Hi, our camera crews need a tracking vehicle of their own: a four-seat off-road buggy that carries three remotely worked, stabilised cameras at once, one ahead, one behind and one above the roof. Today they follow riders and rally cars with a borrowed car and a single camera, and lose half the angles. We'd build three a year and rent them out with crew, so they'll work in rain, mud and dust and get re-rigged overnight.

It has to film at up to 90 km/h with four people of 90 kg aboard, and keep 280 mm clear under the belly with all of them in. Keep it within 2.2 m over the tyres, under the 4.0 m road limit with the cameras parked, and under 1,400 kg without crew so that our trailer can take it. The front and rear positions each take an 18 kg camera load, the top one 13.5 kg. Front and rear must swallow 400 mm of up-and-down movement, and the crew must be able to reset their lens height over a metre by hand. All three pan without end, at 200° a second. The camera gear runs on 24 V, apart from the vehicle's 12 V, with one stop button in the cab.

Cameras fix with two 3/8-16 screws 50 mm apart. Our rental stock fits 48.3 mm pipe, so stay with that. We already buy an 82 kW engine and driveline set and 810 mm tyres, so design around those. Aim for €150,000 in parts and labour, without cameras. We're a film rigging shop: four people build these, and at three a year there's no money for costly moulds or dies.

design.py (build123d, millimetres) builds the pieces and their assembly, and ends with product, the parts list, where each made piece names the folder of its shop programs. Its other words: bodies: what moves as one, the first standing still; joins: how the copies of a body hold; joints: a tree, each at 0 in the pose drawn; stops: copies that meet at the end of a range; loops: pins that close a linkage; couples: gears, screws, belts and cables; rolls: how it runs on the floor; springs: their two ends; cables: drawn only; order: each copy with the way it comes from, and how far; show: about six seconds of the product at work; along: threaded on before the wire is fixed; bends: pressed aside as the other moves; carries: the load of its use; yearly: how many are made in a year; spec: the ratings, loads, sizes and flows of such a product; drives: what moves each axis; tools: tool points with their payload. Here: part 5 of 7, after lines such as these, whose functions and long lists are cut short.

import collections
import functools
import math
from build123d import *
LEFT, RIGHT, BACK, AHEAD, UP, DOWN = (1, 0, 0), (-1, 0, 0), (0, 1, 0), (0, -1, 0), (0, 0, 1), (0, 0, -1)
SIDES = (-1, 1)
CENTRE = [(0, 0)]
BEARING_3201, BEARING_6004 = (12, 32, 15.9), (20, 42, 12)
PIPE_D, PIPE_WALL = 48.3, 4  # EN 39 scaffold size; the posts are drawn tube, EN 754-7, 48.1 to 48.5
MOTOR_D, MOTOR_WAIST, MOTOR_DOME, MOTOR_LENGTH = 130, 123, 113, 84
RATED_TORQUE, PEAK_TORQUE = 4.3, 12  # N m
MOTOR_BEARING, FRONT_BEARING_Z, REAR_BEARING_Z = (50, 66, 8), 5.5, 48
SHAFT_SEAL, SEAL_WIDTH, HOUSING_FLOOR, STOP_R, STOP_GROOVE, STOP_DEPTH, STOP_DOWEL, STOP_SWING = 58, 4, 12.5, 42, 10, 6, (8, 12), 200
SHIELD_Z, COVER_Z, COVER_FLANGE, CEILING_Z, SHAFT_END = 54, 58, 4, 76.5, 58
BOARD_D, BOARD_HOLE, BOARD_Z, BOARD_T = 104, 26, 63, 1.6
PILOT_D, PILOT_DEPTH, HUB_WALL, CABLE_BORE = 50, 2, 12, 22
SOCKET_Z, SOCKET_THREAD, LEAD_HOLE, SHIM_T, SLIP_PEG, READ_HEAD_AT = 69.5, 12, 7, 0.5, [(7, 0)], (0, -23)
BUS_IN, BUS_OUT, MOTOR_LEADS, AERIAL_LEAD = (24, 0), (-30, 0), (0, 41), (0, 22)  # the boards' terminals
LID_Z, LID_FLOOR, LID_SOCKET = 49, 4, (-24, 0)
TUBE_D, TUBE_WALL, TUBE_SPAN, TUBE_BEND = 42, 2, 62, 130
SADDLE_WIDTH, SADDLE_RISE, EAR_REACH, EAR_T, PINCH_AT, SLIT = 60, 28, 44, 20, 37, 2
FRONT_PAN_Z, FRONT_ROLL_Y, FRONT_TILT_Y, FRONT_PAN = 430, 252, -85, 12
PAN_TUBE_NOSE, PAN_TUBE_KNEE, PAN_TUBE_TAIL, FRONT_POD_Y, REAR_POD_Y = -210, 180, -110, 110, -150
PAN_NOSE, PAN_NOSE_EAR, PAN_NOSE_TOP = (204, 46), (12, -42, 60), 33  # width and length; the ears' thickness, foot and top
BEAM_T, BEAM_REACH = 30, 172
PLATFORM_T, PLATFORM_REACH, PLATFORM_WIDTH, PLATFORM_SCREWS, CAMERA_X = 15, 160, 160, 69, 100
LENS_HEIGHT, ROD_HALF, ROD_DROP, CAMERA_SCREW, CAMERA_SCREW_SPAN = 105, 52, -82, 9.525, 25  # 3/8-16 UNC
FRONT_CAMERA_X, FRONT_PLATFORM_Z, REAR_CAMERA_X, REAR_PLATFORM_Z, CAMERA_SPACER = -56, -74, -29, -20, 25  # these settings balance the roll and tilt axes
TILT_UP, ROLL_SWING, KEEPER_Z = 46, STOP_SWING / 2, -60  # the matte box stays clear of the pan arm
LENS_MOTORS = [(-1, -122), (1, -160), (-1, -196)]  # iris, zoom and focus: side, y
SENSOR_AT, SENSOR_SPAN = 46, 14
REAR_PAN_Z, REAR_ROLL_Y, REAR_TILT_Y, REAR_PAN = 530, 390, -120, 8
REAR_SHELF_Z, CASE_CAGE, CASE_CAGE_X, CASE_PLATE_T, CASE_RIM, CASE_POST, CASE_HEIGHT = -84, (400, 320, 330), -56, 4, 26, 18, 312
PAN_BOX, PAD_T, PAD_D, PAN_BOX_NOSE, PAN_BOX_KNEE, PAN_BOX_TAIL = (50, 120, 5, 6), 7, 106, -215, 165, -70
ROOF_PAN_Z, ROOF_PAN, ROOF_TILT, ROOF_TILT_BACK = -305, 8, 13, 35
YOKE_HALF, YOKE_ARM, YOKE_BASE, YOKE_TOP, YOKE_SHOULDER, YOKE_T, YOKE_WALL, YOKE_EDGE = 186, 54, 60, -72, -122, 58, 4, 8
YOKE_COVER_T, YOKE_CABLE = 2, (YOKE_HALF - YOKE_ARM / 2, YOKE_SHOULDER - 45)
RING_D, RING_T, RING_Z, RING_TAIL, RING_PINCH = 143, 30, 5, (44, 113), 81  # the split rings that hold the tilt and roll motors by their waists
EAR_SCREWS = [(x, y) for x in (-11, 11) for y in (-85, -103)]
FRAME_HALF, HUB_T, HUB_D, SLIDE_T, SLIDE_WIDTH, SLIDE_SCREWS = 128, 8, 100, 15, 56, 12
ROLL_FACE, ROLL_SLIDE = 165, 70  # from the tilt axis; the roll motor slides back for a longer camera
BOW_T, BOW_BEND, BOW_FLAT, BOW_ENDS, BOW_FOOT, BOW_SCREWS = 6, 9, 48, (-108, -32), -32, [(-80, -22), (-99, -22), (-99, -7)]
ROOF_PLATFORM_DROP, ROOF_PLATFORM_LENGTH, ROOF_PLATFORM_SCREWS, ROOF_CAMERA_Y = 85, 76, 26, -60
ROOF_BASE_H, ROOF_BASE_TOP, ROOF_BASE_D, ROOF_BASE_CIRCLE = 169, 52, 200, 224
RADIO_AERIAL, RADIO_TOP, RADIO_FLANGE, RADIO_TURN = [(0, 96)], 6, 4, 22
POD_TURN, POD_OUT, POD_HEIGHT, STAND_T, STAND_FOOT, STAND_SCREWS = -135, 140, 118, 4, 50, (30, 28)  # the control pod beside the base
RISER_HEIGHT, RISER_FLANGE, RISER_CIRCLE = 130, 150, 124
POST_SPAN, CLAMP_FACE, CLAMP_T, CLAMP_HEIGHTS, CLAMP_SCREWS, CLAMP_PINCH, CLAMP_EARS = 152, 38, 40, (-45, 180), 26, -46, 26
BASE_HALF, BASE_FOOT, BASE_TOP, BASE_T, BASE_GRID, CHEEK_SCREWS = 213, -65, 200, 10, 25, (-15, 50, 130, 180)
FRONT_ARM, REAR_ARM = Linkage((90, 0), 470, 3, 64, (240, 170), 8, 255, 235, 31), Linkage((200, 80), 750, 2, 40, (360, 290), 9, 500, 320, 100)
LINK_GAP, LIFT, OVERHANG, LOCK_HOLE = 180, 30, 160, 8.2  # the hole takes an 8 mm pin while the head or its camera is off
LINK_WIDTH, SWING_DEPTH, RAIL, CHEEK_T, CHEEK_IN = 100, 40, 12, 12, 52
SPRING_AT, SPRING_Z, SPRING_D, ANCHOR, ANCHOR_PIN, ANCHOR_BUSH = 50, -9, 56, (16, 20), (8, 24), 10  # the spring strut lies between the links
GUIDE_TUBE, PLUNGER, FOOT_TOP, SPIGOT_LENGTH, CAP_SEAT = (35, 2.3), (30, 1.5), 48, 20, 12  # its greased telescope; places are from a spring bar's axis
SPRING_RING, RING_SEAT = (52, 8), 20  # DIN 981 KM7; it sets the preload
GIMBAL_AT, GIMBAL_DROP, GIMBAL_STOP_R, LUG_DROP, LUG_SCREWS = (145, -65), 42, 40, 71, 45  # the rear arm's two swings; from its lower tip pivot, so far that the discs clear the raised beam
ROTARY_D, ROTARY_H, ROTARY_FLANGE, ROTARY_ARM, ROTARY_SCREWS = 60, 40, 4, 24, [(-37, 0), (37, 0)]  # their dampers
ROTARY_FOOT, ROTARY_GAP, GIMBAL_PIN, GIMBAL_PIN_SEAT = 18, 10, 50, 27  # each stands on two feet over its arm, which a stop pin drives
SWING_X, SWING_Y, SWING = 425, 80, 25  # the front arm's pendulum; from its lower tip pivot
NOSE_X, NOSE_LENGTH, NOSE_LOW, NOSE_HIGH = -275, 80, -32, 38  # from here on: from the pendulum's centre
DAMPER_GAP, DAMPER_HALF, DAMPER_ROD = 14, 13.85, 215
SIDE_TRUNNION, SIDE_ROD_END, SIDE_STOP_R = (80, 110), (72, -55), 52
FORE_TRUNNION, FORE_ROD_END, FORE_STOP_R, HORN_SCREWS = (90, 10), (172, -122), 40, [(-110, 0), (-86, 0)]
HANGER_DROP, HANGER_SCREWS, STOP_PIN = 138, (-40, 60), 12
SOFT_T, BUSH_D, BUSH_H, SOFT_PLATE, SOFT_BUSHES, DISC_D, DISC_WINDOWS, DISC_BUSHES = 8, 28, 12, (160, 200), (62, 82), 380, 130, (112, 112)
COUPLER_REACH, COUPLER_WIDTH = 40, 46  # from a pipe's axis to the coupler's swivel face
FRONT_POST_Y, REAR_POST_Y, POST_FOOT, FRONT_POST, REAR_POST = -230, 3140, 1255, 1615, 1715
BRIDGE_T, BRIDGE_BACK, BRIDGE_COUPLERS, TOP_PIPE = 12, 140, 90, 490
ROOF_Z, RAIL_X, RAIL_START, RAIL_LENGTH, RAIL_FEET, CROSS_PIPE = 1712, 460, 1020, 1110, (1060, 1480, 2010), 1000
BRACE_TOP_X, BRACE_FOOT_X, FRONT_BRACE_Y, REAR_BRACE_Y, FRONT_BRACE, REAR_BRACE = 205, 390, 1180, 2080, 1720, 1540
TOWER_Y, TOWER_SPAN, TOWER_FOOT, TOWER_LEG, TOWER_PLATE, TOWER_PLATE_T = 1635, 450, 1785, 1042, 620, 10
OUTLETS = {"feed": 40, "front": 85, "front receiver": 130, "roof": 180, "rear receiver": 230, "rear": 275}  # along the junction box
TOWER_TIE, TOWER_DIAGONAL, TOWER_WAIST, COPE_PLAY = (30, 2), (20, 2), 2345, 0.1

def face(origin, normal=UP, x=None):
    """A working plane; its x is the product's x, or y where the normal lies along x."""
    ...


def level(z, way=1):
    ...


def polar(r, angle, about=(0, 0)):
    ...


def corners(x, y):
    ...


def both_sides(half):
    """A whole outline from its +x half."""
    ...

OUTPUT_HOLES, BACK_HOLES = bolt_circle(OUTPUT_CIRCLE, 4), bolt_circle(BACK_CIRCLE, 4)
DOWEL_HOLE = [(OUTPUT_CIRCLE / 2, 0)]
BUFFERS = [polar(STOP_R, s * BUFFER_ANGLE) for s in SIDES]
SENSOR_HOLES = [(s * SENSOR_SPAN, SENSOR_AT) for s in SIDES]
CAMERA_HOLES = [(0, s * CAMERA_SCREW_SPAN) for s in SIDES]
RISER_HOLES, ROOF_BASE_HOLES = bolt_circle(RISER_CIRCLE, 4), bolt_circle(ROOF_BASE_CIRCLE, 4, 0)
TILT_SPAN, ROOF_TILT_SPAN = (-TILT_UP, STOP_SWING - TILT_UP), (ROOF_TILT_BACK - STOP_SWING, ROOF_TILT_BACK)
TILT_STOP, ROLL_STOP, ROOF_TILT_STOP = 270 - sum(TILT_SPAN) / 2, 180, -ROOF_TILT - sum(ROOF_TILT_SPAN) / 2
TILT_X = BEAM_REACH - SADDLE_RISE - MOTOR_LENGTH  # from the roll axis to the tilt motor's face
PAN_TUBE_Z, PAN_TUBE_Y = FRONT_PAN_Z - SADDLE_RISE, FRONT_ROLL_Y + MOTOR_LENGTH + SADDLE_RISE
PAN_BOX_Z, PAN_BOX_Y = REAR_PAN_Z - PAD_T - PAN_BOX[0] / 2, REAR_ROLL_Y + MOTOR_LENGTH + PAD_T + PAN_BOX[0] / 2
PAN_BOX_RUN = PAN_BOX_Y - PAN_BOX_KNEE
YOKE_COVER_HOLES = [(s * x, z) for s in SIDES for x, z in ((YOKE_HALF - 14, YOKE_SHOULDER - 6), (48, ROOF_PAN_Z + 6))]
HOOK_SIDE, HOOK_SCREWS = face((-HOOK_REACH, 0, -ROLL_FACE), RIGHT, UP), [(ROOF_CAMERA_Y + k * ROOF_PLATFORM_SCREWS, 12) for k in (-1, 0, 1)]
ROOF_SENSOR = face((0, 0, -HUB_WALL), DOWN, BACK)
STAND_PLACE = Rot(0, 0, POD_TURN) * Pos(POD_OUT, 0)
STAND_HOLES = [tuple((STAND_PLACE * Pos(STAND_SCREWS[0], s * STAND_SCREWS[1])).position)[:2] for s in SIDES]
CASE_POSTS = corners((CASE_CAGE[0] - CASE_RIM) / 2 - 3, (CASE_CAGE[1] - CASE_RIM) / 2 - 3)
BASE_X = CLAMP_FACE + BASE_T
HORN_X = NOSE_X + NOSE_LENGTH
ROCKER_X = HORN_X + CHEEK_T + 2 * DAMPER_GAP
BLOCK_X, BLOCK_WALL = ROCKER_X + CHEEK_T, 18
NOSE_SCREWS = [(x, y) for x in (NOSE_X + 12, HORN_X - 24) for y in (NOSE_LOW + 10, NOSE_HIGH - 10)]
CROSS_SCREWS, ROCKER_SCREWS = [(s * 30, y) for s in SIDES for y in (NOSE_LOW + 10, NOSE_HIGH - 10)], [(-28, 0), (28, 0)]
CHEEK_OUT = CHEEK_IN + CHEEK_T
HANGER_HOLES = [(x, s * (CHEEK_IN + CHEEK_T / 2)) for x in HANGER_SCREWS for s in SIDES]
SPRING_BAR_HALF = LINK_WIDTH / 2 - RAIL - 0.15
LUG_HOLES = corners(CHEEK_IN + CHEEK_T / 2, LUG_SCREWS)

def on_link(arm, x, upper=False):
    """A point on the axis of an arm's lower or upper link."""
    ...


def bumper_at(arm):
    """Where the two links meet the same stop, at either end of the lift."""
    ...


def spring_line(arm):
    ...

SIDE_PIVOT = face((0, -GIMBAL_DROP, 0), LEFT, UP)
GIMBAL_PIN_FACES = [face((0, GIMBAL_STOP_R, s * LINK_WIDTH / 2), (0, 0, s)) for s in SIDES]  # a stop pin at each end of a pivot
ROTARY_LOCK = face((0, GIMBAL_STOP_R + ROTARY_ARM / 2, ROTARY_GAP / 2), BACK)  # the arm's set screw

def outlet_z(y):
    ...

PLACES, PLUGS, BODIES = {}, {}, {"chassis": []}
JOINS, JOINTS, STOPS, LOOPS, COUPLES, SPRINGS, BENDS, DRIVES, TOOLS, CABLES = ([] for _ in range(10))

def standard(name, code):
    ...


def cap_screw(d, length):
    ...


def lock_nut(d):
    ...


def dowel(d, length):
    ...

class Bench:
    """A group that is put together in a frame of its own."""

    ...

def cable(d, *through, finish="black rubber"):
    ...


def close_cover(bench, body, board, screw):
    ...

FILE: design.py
def motor(name, place, fixed, moving, span=None, stop=None, clock=0, twin=None):
    """One head axis, placed by its shaft; clock turns the housing. Without a span it turns all round, through a slip ring.
    twin: the motor at the other end of the same axis, to whose torque this one adds its own."""
    bench, turn = Bench(name + " motor", place * Rot(0, 0, clock)), Rot(0, 0, -clock)
    bench.output, groove = place, Rot(0, 0, stop + sum(span) / 2 - clock if stop else 0)

    def stop_pin(on, link):
        """Presses the stop pin into the link, before that goes onto the shaft."""
        pin = on.put(dowel(*STOP_DOWEL), moving, Pos(*polar(STOP_R, stop), STOP_DEPTH - STOP_DOWEL[1]), travel=15, press=link)
        STOPS.extend({"joint": name, "at": at, "between": [pin, buffer]} for at, buffer in zip(span, buffers))

    def bearing(z):
        return bench.step([("Motor bearing outer ring", fixed, level(z)), ("Motor bearing inner ring", moving, level(z))])

    housing = bench.housing = bench.put("Motor housing", fixed, groove)
    front = bearing(FRONT_BEARING_Z)
    stator, _ = bench.unit(["Stator", "Windings"], fixed)
    shaft = bench.put("Motor shaft", moving, turn, travel=70, press=front[1])
    rotor = bench.put("Rotor", moving, glue=shaft)
    rear = bearing(REAR_BEARING_Z)
    JOINS.extend([[front[0], housing, "press"], [stator, housing, "glue"], [rear[1], shaft, "press"]])
    JOINS.extend([ring, shaft, "glue"] for _, ring in (front, rear))  # thin rings bear only a light press fit: retaining compound stops them creeping
    bench.put("Preload shim", fixed, level(REAR_BEARING_Z + MOTOR_BEARING[2]))
    shield = bench.put("Motor shield", fixed, press=rear[0])
    bench.put("Shield grommet", fixed, Pos(*MOTOR_LEADS, SHIELD_Z - 2.5), glue=shield)
    bench.put("Encoder ring", moving, glue=shaft)
    if not span:
        slip = bench.step([("Slip ring body", fixed, Location()), ("Slip ring rotor", moving, Location())], travel=70)
    board = Bench(name + " driver", bench.place)
    board.put("Read head", fixed, way=DOWN, solder=board.put("Driver board", fixed, level(BOARD_Z)))
    close_cover(bench, fixed, board, cap_screw(4, 16))
    bench.put(dowel(4, 10), moving, turn * Pos(*DOWEL_HOLE[0], -PILOT_DEPTH - 4), DOWN, press=shaft)
    bench.put("Shaft seal", fixed, level(1), DOWN, 15, press=housing)
    if span:
        bench.put("Lead seal", moving, way=DOWN, travel=20, press=shaft)
    if stop:
        buffers, bench.stop_pin = [bench.put("Stop buffer", fixed, groove * Pos(*at, 1), DOWN, 15, glue=housing) for at in BUFFERS], stop_pin

    cable(2, bench.via(fixed, (0, 44.8, 48), (0, -2, 1)), bench.via(fixed, (*MOTOR_LEADS, SHIELD_Z), UP), bench.via(fixed, (*MOTOR_LEADS, BOARD_Z), UP))
    terminal = (*BUS_OUT, BOARD_Z + BOARD_T + 2)
    if span:
        bench.lead = [bench.via(fixed, terminal, (4, 0, 1)), bench.via(fixed, (-9, 0, 73), LEFT), bench.via(fixed, (0, 0, BOARD_Z + 1), DOWN)]
    else:
        JOINS.append([slip[1], shaft, "glue"])
        cable(2, bench.via(fixed, terminal, (4, 0, 1)), bench.via(fixed, (-CABLE_BORE / 2, 0, 72), LEFT))
        bench.lead = [bench.via(moving, (0, 0, 6), DOWN)]
    bench.lead.append(bench.via(moving, (0, 0, -8), DOWN))
    PLUGS[name] = bench.plug
    if twin:
        twin.drive.update(rated=2 * RATED_TORQUE, peak=2 * PEAK_TORQUE)
    else:
        bench.joint(name, "hinge", fixed, moving, (0, 0, 0), UP, span)
        bench.drive = {"joint": name, "by": [stator, rotor], "rated": RATED_TORQUE, "peak": PEAK_TORQUE, "speed": 200, "brake": False}
        DRIVES.append(bench.drive)
    return bench


def control_pod(name, place, body, aerial="Stub aerial"):
    """A head's controller and radio, under a motor cover; placed like a motor."""
    bench, board = Bench(name + " pod", place), Bench(name + " controller", place)
    bench.put("Pod lid", body)
    bench.each("Bus socket", body, level(LID_Z, -1), [LID_SOCKET])
    bench.put(aerial, body, level(LID_Z, -1))
    board.put("Control board", body, level(BOARD_Z))
    close_cover(bench, body, board, cap_screw(4, 12))
    cable(2, bench.via(body, (*LID_SOCKET, BOARD_Z), DOWN), bench.via(body, (*LID_SOCKET, LID_Z + 8), DOWN))
    cable(1.2, bench.via(body, (0, 0, LID_Z + 6), (0, 2, 1)), bench.via(body, (*AERIAL_LEAD, BOARD_Z), (0, 2, 1)))
    bench.lead = [bench.via(body, (*LID_SOCKET, LID_Z - 12), DOWN)]
    return bench


def screw_back(bench, module, body, wall=HUB_WALL):
    bench.each(cap_screw(6, wall + 8), body, bench.place.inverse() * module.place * Pos(0, 0, MOTOR_LENGTH + wall), BACK_HOLES, 22)


def screw_output(bench, module, body, wall=HUB_WALL):
    bench.each(cap_screw(5, wall + 8), body, bench.place.inverse() * module.output * level(-wall, -1).location, OUTPUT_HOLES, 22)


def saddle_on(bench, body, at, tubes, way, travel, group=None):
    """Slides a saddle, or the group that it belongs to, along a pair of tubes and pinches it."""
    saddle = group.saddle if group else bench.put("Saddle", body, at, way, travel)
    if group:
        bench.add(group, way, travel)
    JOINS.extend([saddle, tube, "clamp"] for tube in tubes)
    bench.each(cap_screw(6, 20), body, at * level(-SADDLE_RISE - EAR_T / 2, -1).location, [(s * (TUBE_SPAN + PINCH_AT), 0) for s in SIDES], 22)


BEHIND_MOTOR = level(MOTOR_LENGTH, -1).location


def saddle_behind(module, body, clock=0):
    module.saddle = module.put("Saddle", body, BEHIND_MOTOR * Rot(0, 0, clock), UP)
    screw_back(module, module, body)


def link_for(module, piece, body):
    """Begins the group that goes onto a motor's shaft: the link and its stop pin."""
    group = Bench(f"{module.name} link", module.output)
    group.link = group.put(piece, body)
    module.stop_pin(group, group.link)
    return group


def cradle_on(module, cradle, body, inside):
    """Fits the inertial sensor to a cradle, and that to a head's last motor."""
    cradle.put("Inertial sensor", body, inside)
    cradle.each(cap_screw(3, 16), body, inside.offset(10), SENSOR_HOLES)
    module.add(cradle, DOWN)
    screw_output(module, module, body)
    sensor = Bench(body, module.output * inside.location)
    cable(2.5, *module.lead, sensor.via(body, (0, 11, 7), BACK), sensor.via(body, (0, SENSOR_AT - 12, 6), BACK))


def case_cage(place, body):
    """The recorder's cage, still empty; place: the top of the cage."""
    cage, floor = Bench("recorder cage", place), -CASE_PLATE_T - CASE_CAGE[2]
    cage.put("Cage plate", body, level(floor - CASE_PLATE_T))
    cage.each("Cage post", body, level(floor), CASE_POSTS)
    cage.put("Cage plate", body, level(-CASE_PLATE_T))
    for end in (level(0), level(floor - CASE_PLATE_T, -1)):
        cage.each(cap_screw(8, 20), body, end, CASE_POSTS)
    return cage


def roll_and_tilt(name, head, roll_y, tilt_y, camera_x, platform_z):
    """All that hangs on a pan arm, with the tilt motor on its left. Gives the roll motor with its beam, and the step that adds the tilt motor and camera."""
    pan, roll, tilt = (f"{name} {link}" for link in ("pan arm", "roll frame", "cradle"))
    front, title = name == "front", name.capitalize()
    rolling = motor(name + " roll", head.place * face((0, roll_y, 0), BACK, RIGHT).location, pan, roll, (-ROLL_SWING, ROLL_SWING), ROLL_STOP)
    beam = link_for(rolling, "Roll beam", roll)
    rolling.add(beam, DOWN)
    screw_output(rolling, rolling, roll)
    tubes = [rolling.put(title + " roll tube", roll, face((-BEAM_REACH, s * TUBE_SPAN, 0), DOWN), clamp=beam.link) for s in SIDES]
    rolling.each(cap_screw(6, 20), roll, face((-BEAM_REACH - EAR_T / 2, 0, -BEAM_T / 2), RIGHT), [(s * (TUBE_SPAN + PINCH_AT), 0) for s in SIDES])
    lead = [*rolling.lead, rolling.via(roll, (0, 0, -22), DOWN), rolling.via(roll, (-12, 0, -33), RIGHT), rolling.via(roll, (-80, 0, -36), RIGHT)]

    at = face((TILT_X, tilt_y, 0), LEFT).location
    tilting = motor(name + " tilt", head.place * at, roll, tilt, TILT_SPAN, TILT_STOP)
    saddle_behind(tilting, roll, 90)
    cradle = link_for(tilting, title + " cradle", tilt)
    platform = cradle.put("Platform", tilt, face((0, platform_z, -HUB_WALL), BACK, DOWN), DOWN)
    cradle.each(cap_screw(6, 25), tilt, level(0), both_sides([(PLATFORM_SCREWS, platform_z - PLATFORM_T / 2)]))
    cradle_on(tilting, cradle, tilt, face((0, 0, -HUB_WALL), DOWN, RIGHT))
    lens = Vector(camera_x, tilt_y, platform_z + LENS_HEIGHT + (0 if front else CAMERA_SPACER))
    TOOLS.append({"on": platform, "at": head.point((0, tilt_y, 0)), "payload_kg": 18})

    def finish():
        if front:  # its control pod rides on the roll tubes
            seat = Pos(0, FRONT_POD_Y - tilt_y) * at
            pod = control_pod(name, head.place * seat, roll)
            saddle_behind(pod, roll, 90)
            saddle_on(head, roll, seat * BEHIND_MOTOR * Rot(0, 0, 90), tubes, AHEAD, 300, pod)
            cable(2.5, *lead, pod.plug)
            cable(5, *pod.lead, head.via(roll, (TILT_X + 18, FRONT_POD_Y - 50, 0), AHEAD), tilting.plug)
        else:
            cable(2.5, *lead, head.via(roll, (TILT_X + SOCKET_Z, roll_y - 90, 0), AHEAD), tilting.plug)
        saddle_on(head, roll, at * BEHIND_MOTOR * Rot(0, 0, 90), tubes, AHEAD, 150, tilting)
        if not front:
            head.put("Camera spacer", tilt, Pos(camera_x, tilt_y, platform_z))
        head.unit(["Camera body", "Lens", "Matte box", "Video sender", "Camera battery"], tilt, Pos(lens))
        head.comes((0, 0, 5), (-400, 0, 0))
        under = face((camera_x, tilt_y, platform_z - PLATFORM_T), DOWN)
        if front:
            head.put("Stage block", tilt, Pos(under.origin), DOWN)
            head.each("Long camera screw", tilt, under.offset(CAMERA_SPACER), CAMERA_HOLES, 110)
            return
        head.each("Long camera screw", tilt, under, CAMERA_HOLES, 52)
        head.put("Platform", tilt, at * face((0, REAR_SHELF_Z, -HUB_WALL), BACK, DOWN).location, RIGHT)
        head.each(cap_screw(6, 25), tilt, at, both_sides([(PLATFORM_SCREWS, REAR_SHELF_Z - PLATFORM_T / 2)]))
        top = Vector(CASE_CAGE_X, tilt_y, REAR_SHELF_Z - PLATFORM_T)
        floor = top - (0, 0, CASE_PLATE_T + CASE_CAGE[2])
        head.add(case_cage(head.place * Pos(top), tilt), DOWN)
        head.each("Large washer", tilt, face(top).offset(PLATFORM_T), CAMERA_HOLES, 20)
        head.each(cap_screw(8, 35), tilt, face(top, DOWN).offset(CASE_PLATE_T), CAMERA_HOLES)
        head.each(lock_nut(8), tilt, face(top).offset(PLATFORM_T + 2), CAMERA_HOLES, 15)
        head.put("Recorder case", tilt, Pos(floor), AHEAD, 300)
        head.each("Camera screw", tilt, face(floor, DOWN).offset(CASE_PLATE_T), CAMERA_HOLES, 30)
        cable(5, head.via(tilt, lens + (-66, 40, -10), RIGHT), head.via(tilt, top + (-105, 70, 60), DOWN), head.via(tilt, floor + (-105, 70, CASE_HEIGHT), DOWN))

    def via(p, way):
        return head.via(tilt, lens + p, way)

    if front:  # the camera's supply hangs in a loop from the splitter
        cable(5, via((14, 186, -112), AHEAD), via((14, 140, -200), (0, -1, -4)), via((-10, 50, -310), AHEAD), via((-20, -70, -200), (0, -1, 3)), via((-20, -96, -116), UP), via((-20, -80, -90), BACK))
    for s, y in LENS_MOTORS:
        cable(4, via((s * 28, -70, -42 + y / 24), AHEAD), via((s * 30, -98 + y / 24, -96), DOWN), via((s * 46, y / 2 - 44, -126 + y / 8), (s, -2, 0)), via((s * 60, y + 25, -98), UP))
    cable(4, via((-40, 70, 58), UP), via((-40, 115, 125), BACK), via((-40, 160, 70), DOWN))  # video
    cable(4, via((30, 112, 43), (0, 1, 2)), via((26, 200, 122), BACK), via((20, 266, 66), DOWN))  # the battery's data lead
    return rolling, finish


def front_head(place, carrier):
    """place: the pan motor's back."""
    head, arm = Bench("front head", place * Rot(0, 0, FRONT_PAN) * Pos(0, 0, -FRONT_PAN_Z - MOTOR_LENGTH)), "front pan arm"
    tubes = head.each("Pan tube", arm, level(0), [(s * TUBE_SPAN, 0) for s in SIDES])
    head.pan = motor("front pan", head.place * Pos(0, 0, FRONT_PAN_Z), carrier, arm, clock=90 - FRONT_PAN)
    head.pan.saddle = head.pan.put("Saddle", arm, Rot(0, 0, FRONT_PAN - 90), DOWN)
    screw_output(head.pan, head.pan, arm)
    saddle_on(head, arm, Pos(0, 0, FRONT_PAN_Z), tubes, AHEAD, 260, head.pan)
    nose = Pos(0, PAN_TUBE_NOSE + PAN_NOSE[1] / 2, PAN_TUBE_Z)
    head.put("Pan nose", arm, nose, AHEAD, 80)
    head.each(standard("Set screw M6x12", "ISO4026 M6x12"), arm, nose * Pos(0, 0, PAN_NOSE_TOP), both_sides([(TUBE_SPAN, 0)]), 20)
    rolling, head.finish = roll_and_tilt("front", head, FRONT_ROLL_Y, FRONT_TILT_Y, FRONT_CAMERA_X, FRONT_PLATFORM_Z)
    saddle_behind(rolling, arm)
    saddle_on(head, arm, head.place.inverse() * rolling.place * BEHIND_MOTOR, tubes, DOWN, 200, rolling)
    for s in SIDES:  # keeper bolts catch the saddle if its screws come loose
        head.put(cap_screw(6, 55), arm, face((s * (TUBE_SPAN + TUBE_D / 2), PAN_TUBE_Y, KEEPER_Z), (s, 0, 0)))
        head.put(lock_nut(6), arm, face((s * (TUBE_SPAN - TUBE_D / 2), PAN_TUBE_Y, KEEPER_Z), (-s, 0, 0)), travel=15)
    head.finish()
    z = FRONT_PAN_Z
    cable(5, *head.pan.lead, head.via(arm, (0, 0, z - 30), DOWN), head.via(arm, (0, 50, z - 70), BACK), head.via(arm, (0, PAN_TUBE_KNEE - 20, PAN_TUBE_Z - 8), (0, 4, -1)),
          head.via(arm, (-10, PAN_TUBE_Y - 34, 190), (-1, 1, -4)), head.via(arm, (-106, FRONT_ROLL_Y + SOCKET_Z, 36), DOWN), rolling.plug)
    return head


def rear_head(place, carrier):
    """place: the top of its riser."""
    head, arm = Bench("rear head", place * Rot(0, 0, REAR_PAN) * Pos(0, 0, -REAR_PAN_Z - MOTOR_LENGTH - RISER_HEIGHT)), "rear pan arm"
    top = head.put("Pan box top", arm, face((0, PAN_BOX_NOSE, PAN_BOX_Z), BACK, UP))
    slant = head.put("Pan box slant", arm, face((0, PAN_BOX_KNEE, PAN_BOX_Z), (0, 1, -1), (0, 1, 1)), weld=top)  # TIG
    head.put("Pan box drop", arm, face((0, PAN_BOX_Y, PAN_BOX_Z - PAN_BOX_RUN), DOWN, BACK), weld=slant)
    head.pan = motor("rear pan", head.place * Pos(0, 0, REAR_PAN_Z), carrier, arm, clock=90 - REAR_PAN)
    head.pan.put("Riser", carrier, level(MOTOR_LENGTH + RISER_HEIGHT, -1), UP)
    screw_back(head.pan, head.pan, carrier)
    head.put("Motor pad", arm, level(REAR_PAN_Z))
    head.put("Arm grommet", arm, level(REAR_PAN_Z - PILOT_DEPTH - 0.5, -1), travel=70, glue=top)
    head.add(head.pan, UP)
    screw_output(head, head.pan, arm)
    seat = Pos(0, REAR_POD_Y, REAR_PAN_Z)
    pod = control_pod("rear", head.place * seat * BEHIND_MOTOR, arm)
    head.put("Motor pad", arm, seat)
    head.add(pod, UP)
    screw_back(head, pod, arm)
    rolling, finish = roll_and_tilt("rear", head, REAR_ROLL_Y, REAR_TILT_Y, REAR_CAMERA_X, REAR_PLATFORM_Z)
    head.put("Motor pad", arm, face((0, REAR_ROLL_Y + MOTOR_LENGTH, 0), AHEAD))
    head.add(rolling, AHEAD)
    screw_back(head, rolling, arm)
    finish()
    z = PAN_BOX_Z
    cable(5, *head.pan.lead, head.via(arm, (0, 0, z - 30), DOWN), head.via(arm, (70, -40, z - 75), (1, -1, 0)), head.via(arm, (125, REAR_POD_Y + 20, z - 5), (0, -1, 3)), pod.plug)
    cable(5, *pod.lead, head.via(arm, (-60, REAR_POD_Y + 15, z + 105), (-2, 1, 0)), head.via(arm, (-90, REAR_POD_Y + 60, z + 40), (0, 1, -1)),
          head.via(arm, (-72, 20, z - 5), BACK), head.via(arm, (-68, PAN_BOX_KNEE, z - 20), (0, 3, -1)),
          head.via(arm, (-66, PAN_BOX_Y - 70, z - PAN_BOX_RUN + 70), (0, 1, -1)), head.via(arm, (-110, REAR_ROLL_Y + SOCKET_Z, 40), DOWN), rolling.plug)
    return head


def ring_on(module, piece, body, clock):
    """Pinches a split ring onto a motor's waist."""
    at = Pos(0, 0, RING_Z) * Rot(0, 0, clock)
    module.put(piece, body, at, DOWN, clamp=module.housing)
    module.put(cap_screw(6, 20), body, at * face((RING_PINCH, EAR_T / 2, RING_T / 2), BACK).location, travel=22)


def roof_head(place):
    """place: the foot of its base."""
    head = Bench("roof head", place * Rot(0, 0, ROOF_PAN) * Pos(0, 0, ROOF_BASE_H + MOTOR_LENGTH - ROOF_PAN_Z))
    yoke, frame, cradle = "roof yoke", "roof tilt frame", "roof cradle"
    head.pan = motor("roof pan", head.place * level(ROOF_PAN_Z, -1).location, "chassis", yoke, clock=180 + ROOF_PAN)
    head.pan.put("Roof base", "chassis", level(MOTOR_LENGTH + ROOF_BASE_H, -1), UP)
    screw_back(head.pan, head.pan, "chassis", ROOF_BASE_TOP)
    head.add(head.pan, UP)
    lined = Bench("lined yoke", head.place)
    lined.put("Yoke grommet", yoke, level(ROOF_PAN_Z + PILOT_DEPTH + 0.5), DOWN, 20, glue=lined.put("Yoke", yoke, Plane.XZ, UP))
    head.add(lined, UP)
    screw_output(head, head.pan, yoke)
    back = face((0, YOKE_T / 2 + YOKE_COVER_T, 0), BACK, RIGHT)
    head.put("Yoke cover", yoke, Plane.XZ.offset(-YOKE_T / 2 - YOKE_COVER_T), BACK)
    head.each(cap_screw(3, 8), yoke, back, YOKE_COVER_HOLES)
    head.each("Grommet", yoke, back, both_sides([YOKE_CABLE]))

    # The tilt axis has a motor at each end. In its group the lens looks along -y.
    inner = Bench("roof tilt group", head.place * Rot(ROOF_TILT, 0, 0) * Plane.XZ.location)
    hubs, ends = {s: face((s * FRAME_HALF, 0, 0), (s, 0, 0)) for s in SIDES}, {}
    ends[1] = motor("roof tilt", inner.place * hubs[1].location, yoke, frame, ROOF_TILT_SPAN, ROOF_TILT_STOP, 180 - ROOF_TILT)
    ends[-1] = motor("second roof tilt", inner.place * hubs[-1].location, yoke, frame, ROOF_TILT_SPAN, clock=180 + ROOF_TILT, twin=ends[1])
    for end in ends.values():
        ring_on(end, "Yoke ear", yoke, 90)
        end.each(standard("Button screw M6x8", "ISO7380 M6x8"), yoke, level(MOTOR_LENGTH), BACK_HOLES, 15)  # they close the cover's unused holes
    ends[1].add(link_for(ends[1], "Tilt frame", frame), DOWN)
    ends[-1].put("Tilt hub", frame, ends[-1].place.inverse() * ends[-1].output, DOWN)
    inner.put("Tilt bow", frame, Plane.XZ)
    for s, end in ends.items():
        screw_output(end, end, frame, HUB_T)
        inner.add(end, (s, 0, 0))
        panel_screws(inner, hubs[s], [(x, s * y) for x, y in BOW_SCREWS], body=frame)

    seat = face((0, ROLL_FACE, 0), BACK, LEFT).location
    rolling = motor("roof roll", inner.place * seat, frame, cradle, (-ROLL_SWING, ROLL_SWING), ROLL_STOP, 90)
    ring_on(rolling, "Roll carrier", frame, 0)
    hook = link_for(rolling, "Roof cradle", cradle)
    platform = hook.put("Roof platform", cradle, seat.inverse() * Pos(0, ROOF_CAMERA_Y), LEFT)
    hook.each(standard("Button screw M6x25", "ISO7380 M6x25"), cradle, HOOK_SIDE, HOOK_SCREWS)
    cradle_on(rolling, hook, cradle, ROOF_SENSOR)
    radio = Pos(0, 0, MOTOR_LENGTH) * Rot(0, 0, 90 - RADIO_TURN)
    rolling.put("Radio body", frame, radio, travel=100)
    screw_back(rolling, rolling, frame, RADIO_FLANGE)
    rolling.each("Aerial puck", frame, radio * Pos(0, 0, RADIO_TOP), RADIO_AERIAL)
    inner.add(rolling, BACK, 300)
    inner.each(cap_screw(8, 30), frame, hubs[1], [(ROLL_FACE + RING_Z + RING_T / 2, s * SLIDE_SCREWS) for s in SIDES])
    head.add(inner, UP, 200)
    for s in SIDES:
        head.each(cap_screw(6, 35), yoke, face((s * YOKE_HALF, 0, 0), (s, 0, 0), (0, s, 0)), EAR_SCREWS)
    # The head is drawn empty, when the roll motor asks up to 8 N m of the two tilt motors. A 13.5 kg camera with its centre of mass over the platform
    # balances it: there is 205 mm of room behind that centre as drawn, and 300 mm with the roll carrier at the end of its slots.
    TOOLS.append({"on": platform, "at": inner.point((0, ROOF_CAMERA_Y, 0)), "payload_kg": 13.5})

    (x, top), z = YOKE_CABLE, ROOF_PAN_Z + YOKE_BASE / 2
    for s, end in ends.items():
        cable(4, head.via(yoke, (s * 3, 0, ROOF_PAN_Z - 6), UP), head.via(yoke, (s * 3, 0, ROOF_PAN_Z + 12), UP), head.via(yoke, (s * 26, 0, z + 4), (s, 0, 0)),
              head.via(yoke, (s * (x - 60), 0, z), (s, 0, 0)), head.via(yoke, (s * x, 0, top - 28), UP), head.via(yoke, (s * x, YOKE_T / 2, top), BACK),
              head.via(yoke, (s * (x + 24), 56, top + 6), (s, 0, 0)), head.via(yoke, (s * (YOKE_HALF + 18), 14, top + 40), (0, -1, 1)), end.plug)
    x = FRAME_HALF - HUB_T - 4
    cable(2.5, *ends[1].lead, inner.via(frame, (x - 1, 0, -14), DOWN), inner.via(frame, (x + 4, 40, -58), BACK), inner.via(frame, (x + 4, ROLL_FACE, -40), BACK),
          inner.via(frame, (50, ROLL_FACE + SOCKET_Z, -112), RIGHT), rolling.plug)
    cable(2.5, *ends[-1].lead, inner.via(frame, (1 - x, 0, 14), UP), inner.via(frame, (-x, 10, 60), (1, 1, 3)), inner.via(frame, (-50, 70, 120), (1, 1, 0)),
          inner.via(frame, (0, ROLL_FACE - 24, 118), BACK), inner.via(frame, (0, ROLL_FACE + 10, 116), (0, 3, -1)))
    return head


def roof_pod(shop, place):
    """The roof head's control pod on its stand. Gives the pod's supply plug."""
    seat = place * STAND_PLACE * face((0, 0, POD_HEIGHT), LEFT, DOWN).location
    pod = control_pod("roof", seat * BEHIND_MOTOR * Rot(0, 0, 90), "chassis", "Dome aerial")
    pod.put("Pod stand", "chassis", pod.place.inverse() * place * STAND_PLACE * Plane.XZ.location, UP)
    screw_back(pod, pod, "chassis", STAND_T)
    shop.add(pod, (*polar(1, POD_TURN), 0), 120)
    shop.each(cap_screw(8, 25), "chassis", place * level(-TOWER_PLATE_T, -1).location, [(x, -y) for x, y in STAND_HOLES])
    shop.comes((0, 0, -28), (40, 40, 0), (0, 0, -170))
    shop.each(lock_nut(8), "chassis", place * Pos(0, 0, STAND_T), STAND_HOLES, 15)
    cable(5, *pod.lead, pod.via("chassis", (-42, -14, 24), (-1, -1, 0)), pod.via("chassis", (-10, -84, 40), LEFT), pod.via("chassis", (70, -50, 120), UP), PLUGS["roof pan"])
    return pod.plug


def bearing_in(bench, size, housing, outer_body, inner_body, at):
    rings = bench.step([(f"Bearing {size} outer ring", outer_body, at), (f"Bearing {size} inner ring", inner_body, at)], travel=25)
    JOINS.append([rings[0], housing, "press"])


def pivot_bearings(bench, housing, body, pin_body, at):
    """Two bearings with a sleeve between them and a spacer outside each."""
    seat = LINK_WIDTH / 2 - BEARING_3201[2]
    for s in SIDES:
        bearing_in(bench, 3201, housing, body, pin_body, face((*at, s * seat), (0, 0, s)))
        bench.put("Pivot spacer", pin_body, face((*at, s * LINK_WIDTH / 2), (0, 0, s)))
        if s < 0:
            bench.put("Pivot sleeve", pin_body, face((*at, -seat)), travel=110)


def pivot_pins(bench, body, points):
    bench.step([("Pivot pin", body, Pos(*p, -CHEEK_OUT)) for p in points], DOWN, 150)
    bench.each(lock_nut(10), body, level(CHEEK_OUT), points, 16)


def damper(bench, name, on, to, trunnion, rod_end, pin, sides):
    """A damper between two bodies; sides: from which end of the pin axis each shoulder screw goes in."""
    trunnion, rod_end, pin = Vector(trunnion), Vector(rod_end), Vector(pin)
    line, cylinder, piston = trunnion - rod_end, name + " cylinder", name + " rod"
    way = -pin * sides[0] if sides[0] == sides[1] else Vector(0, 0, trunnion.Z)
    bench.step([("Damper cylinder", cylinder, Plane(trunnion, pin, line)), ("Damper rod", piston, Plane(rod_end, pin, line))], way, 60)
    if sides[0] == sides[1]:
        bench.steps[-1].update({"from": bench.way(line), "travel": 260})
    for body, at, s in zip((cylinder, piston), (trunnion, rod_end), sides):
        bench.put("Shoulder screw", body, face(at + pin * s * DAMPER_HALF, pin * s), travel=24)
    bench.joint(name + " swivel", "hinge", on, cylinder, trunnion, pin)
    bench.joint(name + " stroke", "slide", cylinder, piston, rod_end, line, (line.length - DAMPER_ROD - 15, line.length - DAMPER_ROD + 99))
    bench.loop(piston, to, rod_end, pin)


def pendulum(name, place):
    """The front arm's nose block with two damped swings; place: their crossing point."""
    bench, tip, cross, hanger = Bench(name + " pendulum", place), name + " tip", name + " swing cross", name + " hanger"

    def across(x, way=1):
        return face((x, 0, 0), (way, 0, 0), (0, 0, -way))

    nose = bench.put("Nose block", tip, across(NOSE_X))
    bearing_in(bench, 6004, nose, tip, cross, across(NOSE_X + BEARING_6004[2], -1))
    bench.put("Swing sleeve", cross, across(NOSE_X + BEARING_6004[2]), travel=80)
    bearing_in(bench, 6004, nose, tip, cross, across(HORN_X - BEARING_6004[2]))
    slotted = bench.put("Damper cross", tip, across(HORN_X))
    bench.each(cap_screw(6, 25), tip, across(HORN_X + CHEEK_T), CROSS_SCREWS)
    bench.put("Swing shaft", cross, across(NOSE_X), RIGHT, 190)
    bench.put("Swing spacer", cross, across(HORN_X), travel=110)
    swing = Bench(cross, place)
    swing_block = swing.put("Swing block", cross)
    pivot_bearings(swing, swing_block, cross, hanger, (0, 0))
    pins = [swing.put(dowel(STOP_PIN, 24), cross, face((-FORE_STOP_R, 0, s * 40), (0, 0, s)), press=swing_block) for s in SIDES]
    rocker = swing.put("Rocker", cross, across(ROCKER_X), RIGHT)
    swing.each(cap_screw(6, 25), cross, across(ROCKER_X, -1), ROCKER_SCREWS)
    pin = swing.put("Stop post", cross, across(ROCKER_X, -1).location * Pos(0, SIDE_STOP_R))
    swing.each(cap_screw(10, 25), cross, across(BLOCK_X), [(0, SIDE_STOP_R)])
    bench.add(swing, LEFT)
    bench.put(lock_nut(16), cross, across(BLOCK_X + BLOCK_WALL), travel=25)
    for s in SIDES:
        side = level(s * (CHEEK_IN + CHEEK_T / 2) - CHEEK_T / 2)
        cheek = bench.put("Hanger cheek", hanger, side, (0, 0, s))
        bench.put("Damper horn", cross, side, (0, 0, s))
        bench.each(cap_screw(6, 25), cross, level(s * CHEEK_OUT, s), HORN_SCREWS)
    pivot_pins(bench, hanger, CENTRE)
    for s, word in zip(SIDES, ("left", "right")):
        x, z = ROCKER_X - DAMPER_GAP, s * (CHEEK_IN - DAMPER_GAP)
        damper(bench, f"{name} {word} side damper", tip, cross, (x, SIDE_TRUNNION[1], s * SIDE_TRUNNION[0]), (x, SIDE_ROD_END[1], s * SIDE_ROD_END[0]), LEFT, (-1, 1))
        damper(bench, f"{name} {word} fore damper", cross, hanger, (*FORE_TRUNNION, z), (*FORE_ROD_END, z), UP, (s, s))
    seat = face((0, -HANGER_DROP, 0), BACK)
    bench.put("Hanger plate", hanger, seat, AHEAD)
    bench.each(cap_screw(6, 20), hanger, face((0, -HANGER_DROP - SOFT_T, 0), AHEAD), HANGER_HOLES)
    bench.seat = place * seat.location
    swing_joint(bench, name + " side swing", tip, cross, LEFT, [pin, slotted])
    swing_joint(bench, name + " fore swing", cross, hanger, UP, [pins[1], cheek])
    return bench


def swing_joint(bench, name, on, moves, axis, stop):
    bench.joint(name, "hinge", on, moves, (0, 0, 0), axis, (-SWING, SWING), holds_by="load")  # the head's weight centres it
    STOPS.extend({"joint": name, "at": s * SWING, "between": stop} for s in SIDES)


def gimbal(arm, name, place, cheek):
    """The rear arm's two damped swings, between its tip cheeks; place: the upper pivot. Gives the seat of the disc."""
    tip, cross, hanger = name + " tip", name + " swing cross", name + " hanger"
    group, side, fore = Bench(name + " gimbal", place), Bench(name, place * SIDE_PIVOT.location), Bench(name, place)
    side.steps, fore.steps = group.steps, arm.steps
    core = group.put("Gimbal block", cross)
    pivot_bearings(group, core, cross, tip, (0, 0))
    pivot_bearings(side, core, cross, hanger, (0, 0))

    def pin_and_damp(bench, body):
        bench.put("Pivot pin", body, level(CHEEK_OUT, -1), UP, 150)
        bench.put(lock_nut(10), body, level(-CHEEK_OUT, -1), travel=16)
        pins = [bench.put("Hardened dowel 12x50", cross, at.offset(-GIMBAL_PIN_SEAT), press=core) for at in GIMBAL_PIN_FACES]
        bench.step([("Rotary damper", body, level(CHEEK_OUT)), ("Rotary damper arm", cross, level(CHEEK_OUT))], travel=30)
        bench.each(cap_screw(8, 25), body, level(CHEEK_OUT + ROTARY_GAP + ROTARY_FLANGE), ROTARY_SCREWS)
        bench.put(standard("Set screw M4x6", "ISO4026 M4x6"), cross, Pos(0, 0, CHEEK_OUT) * ROTARY_LOCK.location, travel=10)
        return pins[1]

    lugs = [side.put("Hanger lug", hanger, level(z), (0, 0, z)) for z in (-CHEEK_OUT, CHEEK_IN)]
    swing_joint(side, name + " side swing", cross, hanger, UP, [pin_and_damp(side, hanger), lugs[1]])
    seat = face((0, -GIMBAL_DROP - LUG_DROP, 0), BACK)
    group.put("Hanger disc", hanger, seat, AHEAD)
    group.each(cap_screw(6, 20), hanger, -seat.offset(-SOFT_T), LUG_HOLES)
    arm.add(group, AHEAD, 100)
    swing_joint(fore, name + " fore swing", tip, cross, UP, [pin_and_damp(fore, tip), cheek])
    return place * seat.location


def hang_head(arm, name, seat, disc):
    """A head on its soft mount: rubber bushes on both sides of the hanger's plate, on four sleeved bolts with lock nuts."""
    hanger, mount = name + " hanger", Bench(name + " soft mount", seat)
    mount.steps, top, bushes = arm.steps, -SOFT_T - BUSH_H, corners(*(DISC_BUSHES if disc else SOFT_BUSHES))
    head = (rear_head if disc else front_head)(seat * Pos(0, 0, top - SOFT_T) * Rot(0, 0, 90), hanger)
    head.place = seat
    head.put("Head disc" if disc else "Head plate", hanger, level(top))
    head.each(cap_screw(8, 20) if disc else cap_screw(6, 16), hanger, level(top), RISER_HOLES if disc else BACK_HOLES)
    mount.each("Soft bush", hanger, level(0), bushes, 20)
    mount.each("Soft bush", hanger, level(-SOFT_T, -1), bushes, 20)
    mount.add(head, DOWN)
    mount.each("Bush sleeve", hanger, level(top), bushes, 36)
    mount.each("Large washer", hanger, level(BUSH_H), bushes, 20)
    mount.each(cap_screw(8, 55), hanger, level(BUSH_H + 2), bushes, 57)
    mount.each(lock_nut(8), hanger, level(top - SOFT_T, -1), bushes, 15)

def spring_strut(name, size, place):
    """A compression spring on a telescope, from the lower link's root to the upper link's tip. It goes in held by a spring compressor."""
    strut, line = Bench(name + " spring strut", place), spring_line(size)
    foot, top, guide, plunger = on_link(size, SPRING_AT), on_link(size, SPRING_AT) + line, name + " spring guide", name + " spring plunger"
    halves, seats, strut.ends = [], [], []
    for body, at, way, end, tube, shoulder, seat in ((guide, foot, line, "Strut foot", " guide tube", FOOT_TOP, RING_SEAT), (plunger, top, -line, "Strut cap", " plunger", CAP_SEAT, CAP_SEAT)):
        half, axis = Bench(body, place), Plane(at + (0, 0, SPRING_Z), UP, way)
        half.put(name.capitalize() + tube, body, axis.offset(shoulder), glue=half.put(end, body, axis))
        if body == guide:
            half.put("Spring ring", body, axis, -way, 25)
        strut.ends.append((body, at, half.put("Spring bar", body, Plane(at, way, UP), -way)))
        half.put(cap_screw(8, 30), body, -axis.offset(-ANCHOR[0] / 2))
        halves.append(half)
        seats.append(axis.offset(seat))
    strut.add(halves[0], -line)
    spring = strut.put(name.capitalize() + " spring", name + " carriage", seats[0], travel=size.length)
    strut.add(halves[1], line, size.length)
    SPRINGS.append({"copy": spring, "from": [guide, strut.point(seats[0].origin)], "to": [plunger, strut.point(seats[1].origin)]})
    shortest, longest = (spring_line(size._replace(rise=s * LIFT)).length - line.length for s in SIDES)
    strut.joint(name + " strut swivel", "hinge", name + " lower link", guide, foot, UP)
    strut.joint(name + " strut stroke", "slide", guide, plunger, seats[1].origin, line, (shortest, longest))
    strut.loop(plunger, name + " upper link", top, UP)
    return strut


def isolation_arm(name, place):
    """The carriage with its arm and head; place: between the posts, at the height of the base plate's datum, facing -y."""
    arm, front = Bench(name + " arm", place * face((0, 0, 0), RIGHT, AHEAD).location), name == "front"
    size, root_cheeks, tip_cheeks, *beams = (FRONT_ARM, "Root cheek", "Tip cheek", "Arm link", "Arm link") if front else (REAR_ARM, "Rear root cheek", "Rear tip cheek", "Lower beam", "Top beam")
    root, tip, lower, upper, hanger = (f"{name} {body}" for body in ("carriage", "tip", "lower link", "upper link", "hanger"))
    roots, tips = ([tuple(on_link(size, x, k))[:2] for k in (0, 1)] for x in (0, size.length))
    cheeks = {s: s * (CHEEK_IN + CHEEK_T / 2) - CHEEK_T / 2 for s in SIDES}

    def root_side(s):
        side, stud = Bench(f"{name} {WORD[s]} root cheek", arm.place), face((*bumper_at(size), s * CHEEK_IN), (0, 0, -s))
        side.put(root_cheeks, root, level(cheeks[s]))
        bumper = side.put("Bumper sleeve", root, stud, glue=side.put("Bumper bar", root, stud))
        side.put(cap_screw(8, 25), root, -stud.offset(-CHEEK_T))
        arm.add(side, (0, 0, s))
        return bumper

    links = []
    for beam, body, at, pinned in zip(beams, (lower, upper), (Pos(*roots[0]), Pos(*tips[1]) * Rot(0, 0, 180)), ((root, tip), (tip, root))):
        link = Bench(body, arm.place * at * Rot(0, 0, size.rise))
        links.append(link.put(beam, body))
        for x, other in zip((0, size.length), pinned):
            pivot_bearings(link, links[-1], body, other, (x, 0))
        for s in SIDES:
            link.put("Spring bar bush", body, face((SPRING_AT, 0, s * (LINK_WIDTH / 2 - RAIL)), (0, 0, s)), travel=20, press=links[-1])
        arm.add(link, UP if body == lower else BACK, 160)
        if body == lower:
            before_spring, strut = len(arm.steps), spring_strut(name, size, arm.place)
            arm.add(strut, BACK)
            arm.comes((0, SPRING_D, 0), (0, 0, -2 * LINK_WIDTH))
        end, anchor, bar = strut.ends[body == upper]
        for s in SIDES:
            arm.put(dowel(*ANCHOR_PIN), end, face(anchor + (0, 0, s * (SPRING_BAR_HALF + RAIL - ANCHOR_PIN[1])), (0, 0, s)), travel=30, press=bar)
    bumper = root_side(-1)
    root_side(1)
    pivot_pins(arm, root, roots)
    sides = [arm.put(tip_cheeks, tip, Pos(*tips[0], cheeks[s]), (0, 0, s)) for s in SIDES]
    pivot_pins(arm, tip, tips)
    centre = Vector(*tips[0]) + ((SWING_X, SWING_Y) if front else GIMBAL_AT)
    if front:
        swings = pendulum(name, arm.place * Pos(centre))
        arm.add(swings, LEFT, 100)
        for s in SIDES:
            arm.each(cap_screw(6, 25), tip, face(centre + (0, 0, s * CHEEK_OUT), (0, 0, s)), [(x, s * y) for x, y in NOSE_SCREWS])
    seat = swings.seat if front else gimbal(arm, name, arm.place * Pos(centre), sides[1])
    z = LINK_WIDTH / 2 - RAIL - DAMPER_GAP
    damper(arm, name + " lift damper", lower, upper, *[on_link(size, x, k) + (0, 0, z) for k, x in enumerate(size.damper_at)], UP, (1, 1))
    arm.steps.insert(before_spring, arm.steps.pop(-3))  # the damper's end can't pass the spring, so it is laid in first and screwed on here

    arm.put("Base plate", root, face((CLAMP_FACE, 0, 0), LEFT, DOWN), RIGHT)
    arm.each(cap_screw(6, 25), root, face((CLAMP_FACE, 0, 0), RIGHT, UP), [(s * (CHEEK_IN + CHEEK_T / 2), y) for s in SIDES for y in CHEEK_SCREWS])
    arm.clamps = []
    for s in SIDES:
        for y in CLAMP_HEIGHTS:
            arm.clamps.append(arm.put("Post clamp", root, face((0, y, s * POST_SPAN), (0, -s, 0)), RIGHT))
            arm.each(cap_screw(8, 25), root, face((BASE_X, y, s * POST_SPAN), LEFT, UP), [(t * CLAMP_SCREWS, 0) for t in SIDES])
        arm.each(cap_screw(8, 25), root, level(s * (POST_SPAN + CLAMP_EARS / 2), s), [(CLAMP_PINCH, s * y) for y in CLAMP_HEIGHTS])

    hang_head(arm, name, seat, not front)
    # A slack steel safety bond from the tip to the head's plate bridges the swings and the soft mount.
    rim, plate_y = (SOFT_PLATE[1] if front else DISC_D) / 2, -(HANGER_DROP if front else GIMBAL_DROP + LUG_DROP) - 1.5 * SOFT_T - BUSH_H
    bond = centre + ((NOSE_X + 34, 0) if front else (-52, 40))
    cable(3, arm.via(tip, bond + (0, 0, CHEEK_OUT), UP), arm.via(tip, bond + (-10, -100, rim + 40), AHEAD),
          arm.via(hanger, centre + (-40, plate_y - 70, rim + 70), LEFT), arm.via(hanger, centre + (0, plate_y, rim), DOWN), finish="stainless steel")

    span = (-LIFT - size.rise, LIFT - size.rise)
    arm.joint(name + " lift", "hinge", root, lower, (*roots[0], 0), UP, span, holds_by="load")  # it floats where head and spring balance
    arm.joint(name + " upper link pivot", "hinge", root, upper, (*roots[1], 0), UP)
    arm.joint(name + " tip pivot", "hinge", lower, tip, (*tips[0], 0), UP)
    arm.loop(upper, tip, (*tips[1], 0), UP)
    STOPS.extend({"joint": name + " lift", "at": at, "between": [link, bumper]} for at, link in zip(span, links[::-1]))
    # The trunk's last stretch: loops at the root and under the tip keep vibration from passing along it.
    under = [arm.via(tip, centre + (-385, -175, 0), LEFT), arm.via(tip, centre + (-275, -70, 0), LEFT), arm.via(hanger, centre + (-200, -180, -95), LEFT)] if front else \
        [arm.via(lower, on_link(size, 0.75 * size.length) - (0, size.depth / 2 + 10, CHEEK_OUT), (4, 0, -1)), arm.via(tip, (*tips[0], -90), LEFT), arm.via(tip, centre + (10, 30, -170), AHEAD),
         arm.via(hanger, centre + (0, plate_y, -DISC_WINDOWS), AHEAD), arm.via(hanger, centre + (-120, plate_y - RISER_HEIGHT, -60), (-1, -1, 3))]
    arm.lead = [arm.via(root, (10, 20, 0), AHEAD), arm.via(root, (60, BASE_FOOT - 70, 0), LEFT), arm.via(lower, on_link(size, 0.6 * size.length) - (0, size.depth / 2 + 10, 20), (10, 1, 0)),
                *under, PLUGS[name + " pan"]]
    return arm


RAIL_Z = ROOF_Z + COUPLER_REACH
CROSS_Z = RAIL_Z + 2 * COUPLER_REACH


def swivel(bench, at, first, toward, second, pipe, way, travel):
    """Slides a swivel coupler along pipe (direction first) to at. Gives the half that takes the second pipe."""
    at, toward = Vector(at), Vector(toward)
    pair = Bench(f"swivel {len(PLACES.get('Swivel coupler', ())) + 1}", bench.place)
    pair.put("Half coupler", "chassis", Plane(at, toward, first), clamp=pipe)
    mate = pair.put("Swivel coupler", "chassis", Plane(at + toward * 2 * COUPLER_REACH, -toward, second), toward)
    bench.add(pair, way, travel)
    return mate


def brace_line(post_y, post, foot_y, s):
    """Where a brace passes under its top pipe and over its roof pipe, and the normal of the braces' plane."""
    inward = 1 if foot_y > post_y else -1
    top, foot = Vector(0, post_y + inward * BRIDGE_BACK, POST_FOOT + post - COUPLER_REACH), Vector(0, foot_y, CROSS_Z)
    slope = math.atan2(top.Z - foot.Z, abs(top.Y - foot.Y)) - math.asin(4 * COUPLER_REACH / (top - foot).length)
    normal = Vector(0, inward * math.sin(slope), math.cos(slope))
    return top - normal * 2 * COUPLER_REACH + (s * BRACE_TOP_X, 0, 0), foot + normal * 2 * COUPLER_REACH + (s * BRACE_FOOT_X, 0, 0), normal


STATIONS = {"front": (FRONT_POST_Y, FRONT_POST, FRONT_BRACE_Y), "rear": (REAR_POST_Y, REAR_POST, REAR_BRACE_Y)}


def roof_rack():
    """Two rails and four cross pipes, with open couplers for the braces and the tower."""
    rack = Bench("roof rack")
    rails = rack.each("Roof rail", "chassis", face((0, RAIL_START, RAIL_Z), BACK), [(s * RAIL_X, 0) for s in SIDES])
    braces = {station[2]: name for name, station in STATIONS.items()}
    rack.open, rack.pipes = {"tower": [], "front": [], "rear": []}, {}
    for y in sorted([*RAIL_FEET, *braces, *(TOWER_Y + s * (TOWER_SPAN / 2 + 2 * COUPLER_REACH) for s in SIDES)]):
        travel = RAIL_START + RAIL_LENGTH - y + 60
        if y in RAIL_FEET:
            for s, rail in zip(SIDES, rails):
                rack.put("Half coupler", "chassis", Plane((s * RAIL_X, y, RAIL_Z), DOWN, (0, s, 0)), BACK, travel, clamp=rail)
            continue
        cross = Bench(f"cross pipe at {y:.0f}")
        pipe = rack.pipes[y] = cross.put("Cross pipe", "chassis", face((-CROSS_PIPE / 2, y, CROSS_Z), LEFT))
        for s, rail in zip(SIDES, rails):
            out = (s, 0, 0)
            if y in braces:
                top, foot, normal = brace_line(*STATIONS[braces[y]], s)
                rack.open[braces[y]].append(swivel(cross, (foot.X, y, CROSS_Z), LEFT, normal, (foot - top) * s * math.copysign(1, normal.Y), pipe, out, 200))
            else:
                rack.open["tower"].append(swivel(cross, (s * TOWER_SPAN / 2, y, CROSS_Z), LEFT, BACK if y < TOWER_Y else AHEAD, UP, pipe, out, 360))
            JOINS.append([swivel(cross, (s * RAIL_X, y, CROSS_Z), LEFT, DOWN, (0, s, 0), pipe, out, 110), rail, "clamp"])
        rack.add(cross, BACK, travel)
    return rack


def tower(shop, couplers):
    """The tower with the roof head and the junction box. Gives the ways of the cables that hang from the box."""
    frame, half, top = Bench("tower", Pos(0, TOWER_Y, 0)), TOWER_SPAN / 2, TOWER_FOOT + TOWER_LEG
    ladders = {}
    for t in SIDES:  # TIG welded
        ladder = ladders[t] = Bench(f"tower ladder {t + 2}", frame.place * Pos(0, t * half, 0))
        first = ladder.put("Tower leg", "chassis", Pos(-half, 0, TOWER_FOOT))
        ties = [ladder.put("Tower tie", "chassis", face((-half, 0, z), LEFT), weld=first) for z in (TOWER_WAIST, top - 28)]
        ladder.legs = [first, ladder.put("Tower leg", "chassis", Pos(half, 0, TOWER_FOOT), LEFT, weld=ties)]
    frame.add(ladders[-1], AHEAD)
    for k, s in enumerate(SIDES):
        legs = [ladders[t].legs[k] for t in SIDES]
        frame.put("Tower tie", "chassis", face((s * half, -half, top - 28), BACK), weld=legs)
        for t in SIDES:
            frame.put("Tower diagonal", "chassis", Plane((s * half, PIPE_D / 2 - half, TOWER_WAIST + t * 18), (0, -1, t), (0, 1, t)), BACK, weld=legs)
    frame.add(ladders[1], BACK)
    legs = ladders[-1].legs + ladders[1].legs
    frame.put("Tower plate", "chassis", level(top), weld=legs)
    for z, turn, screw in ((TOWER_WAIST - 145, 75, "Tommy screw"), (TOWER_WAIST - 205, -20, cap_screw(8, 25))):  # mounts for more receivers
        at = Pos(-half, -half, z) * Rot(0, 0, turn)
        frame.put("Post collar", "chassis", at, DOWN, z - TOWER_FOOT + 40, clamp=legs[0])
        frame.put(screw, "chassis", at * face((CLAMP_PINCH, CLAMP_EARS / 2, 0), BACK).location)
    shop.add(frame, UP, 120)
    JOINS.extend([coupler, leg, "clamp"] for coupler, leg in zip(couplers, legs))
    shop.add(roof_head(Pos(0, TOWER_Y, top + TOWER_PLATE_T)), UP)
    shop.each(cap_screw(8, 20), "chassis", face((0, TOWER_Y, top), DOWN), ROOF_BASE_HOLES, 200)
    pod_plug = roof_pod(shop, Pos(0, TOWER_Y, top + TOWER_PLATE_T))

    def via(p, way):
        return frame.via("chassis", p, way)

    box_z, x = top - 75, -half - 85
    shop.put("Junction box", "chassis", Pos(-half, TOWER_Y - half, box_z), RIGHT, clamp=legs[0])
    for t, leg, outlet in ((-1, legs[0], OUTLETS["front receiver"]), (1, legs[2], OUTLETS["rear receiver"])):
        at = Pos(-half, t * half, TOWER_WAIST - 95) * Rot(0, 0, 20 - 35 * t)
        shop.put("Video receiver", "chassis", frame.place * at, frame.way(RIGHT, at), clamp=leg)
        inlet = (at * Pos(-115, 0, 200)).position
        cable(5, via((x, outlet - half, box_z + outlet_z(outlet)), DOWN), via(inlet + (0, 0, 35), DOWN), via(inlet, DOWN))
    cable(7, via((x, OUTLETS["roof"] - half, box_z - 125), DOWN), via((x - 45, 190 - half, box_z - 170), RIGHT), via((x - 90, 0, box_z - 110), UP),
          via((x - 50, 60, top + 90), (1, 0, 1)), pod_plug)
    leads = {name: [via((x, OUTLETS[name] - half, z), DOWN) for z in (box_z + outlet_z(OUTLETS[name]), CROSS_Z + 230)] for name in STATIONS}
    return {**leads, "feed": [via((x, OUTLETS["feed"] - half, z), UP) for z in (CROSS_Z + 80, box_z + outlet_z(OUTLETS["feed"]))]}
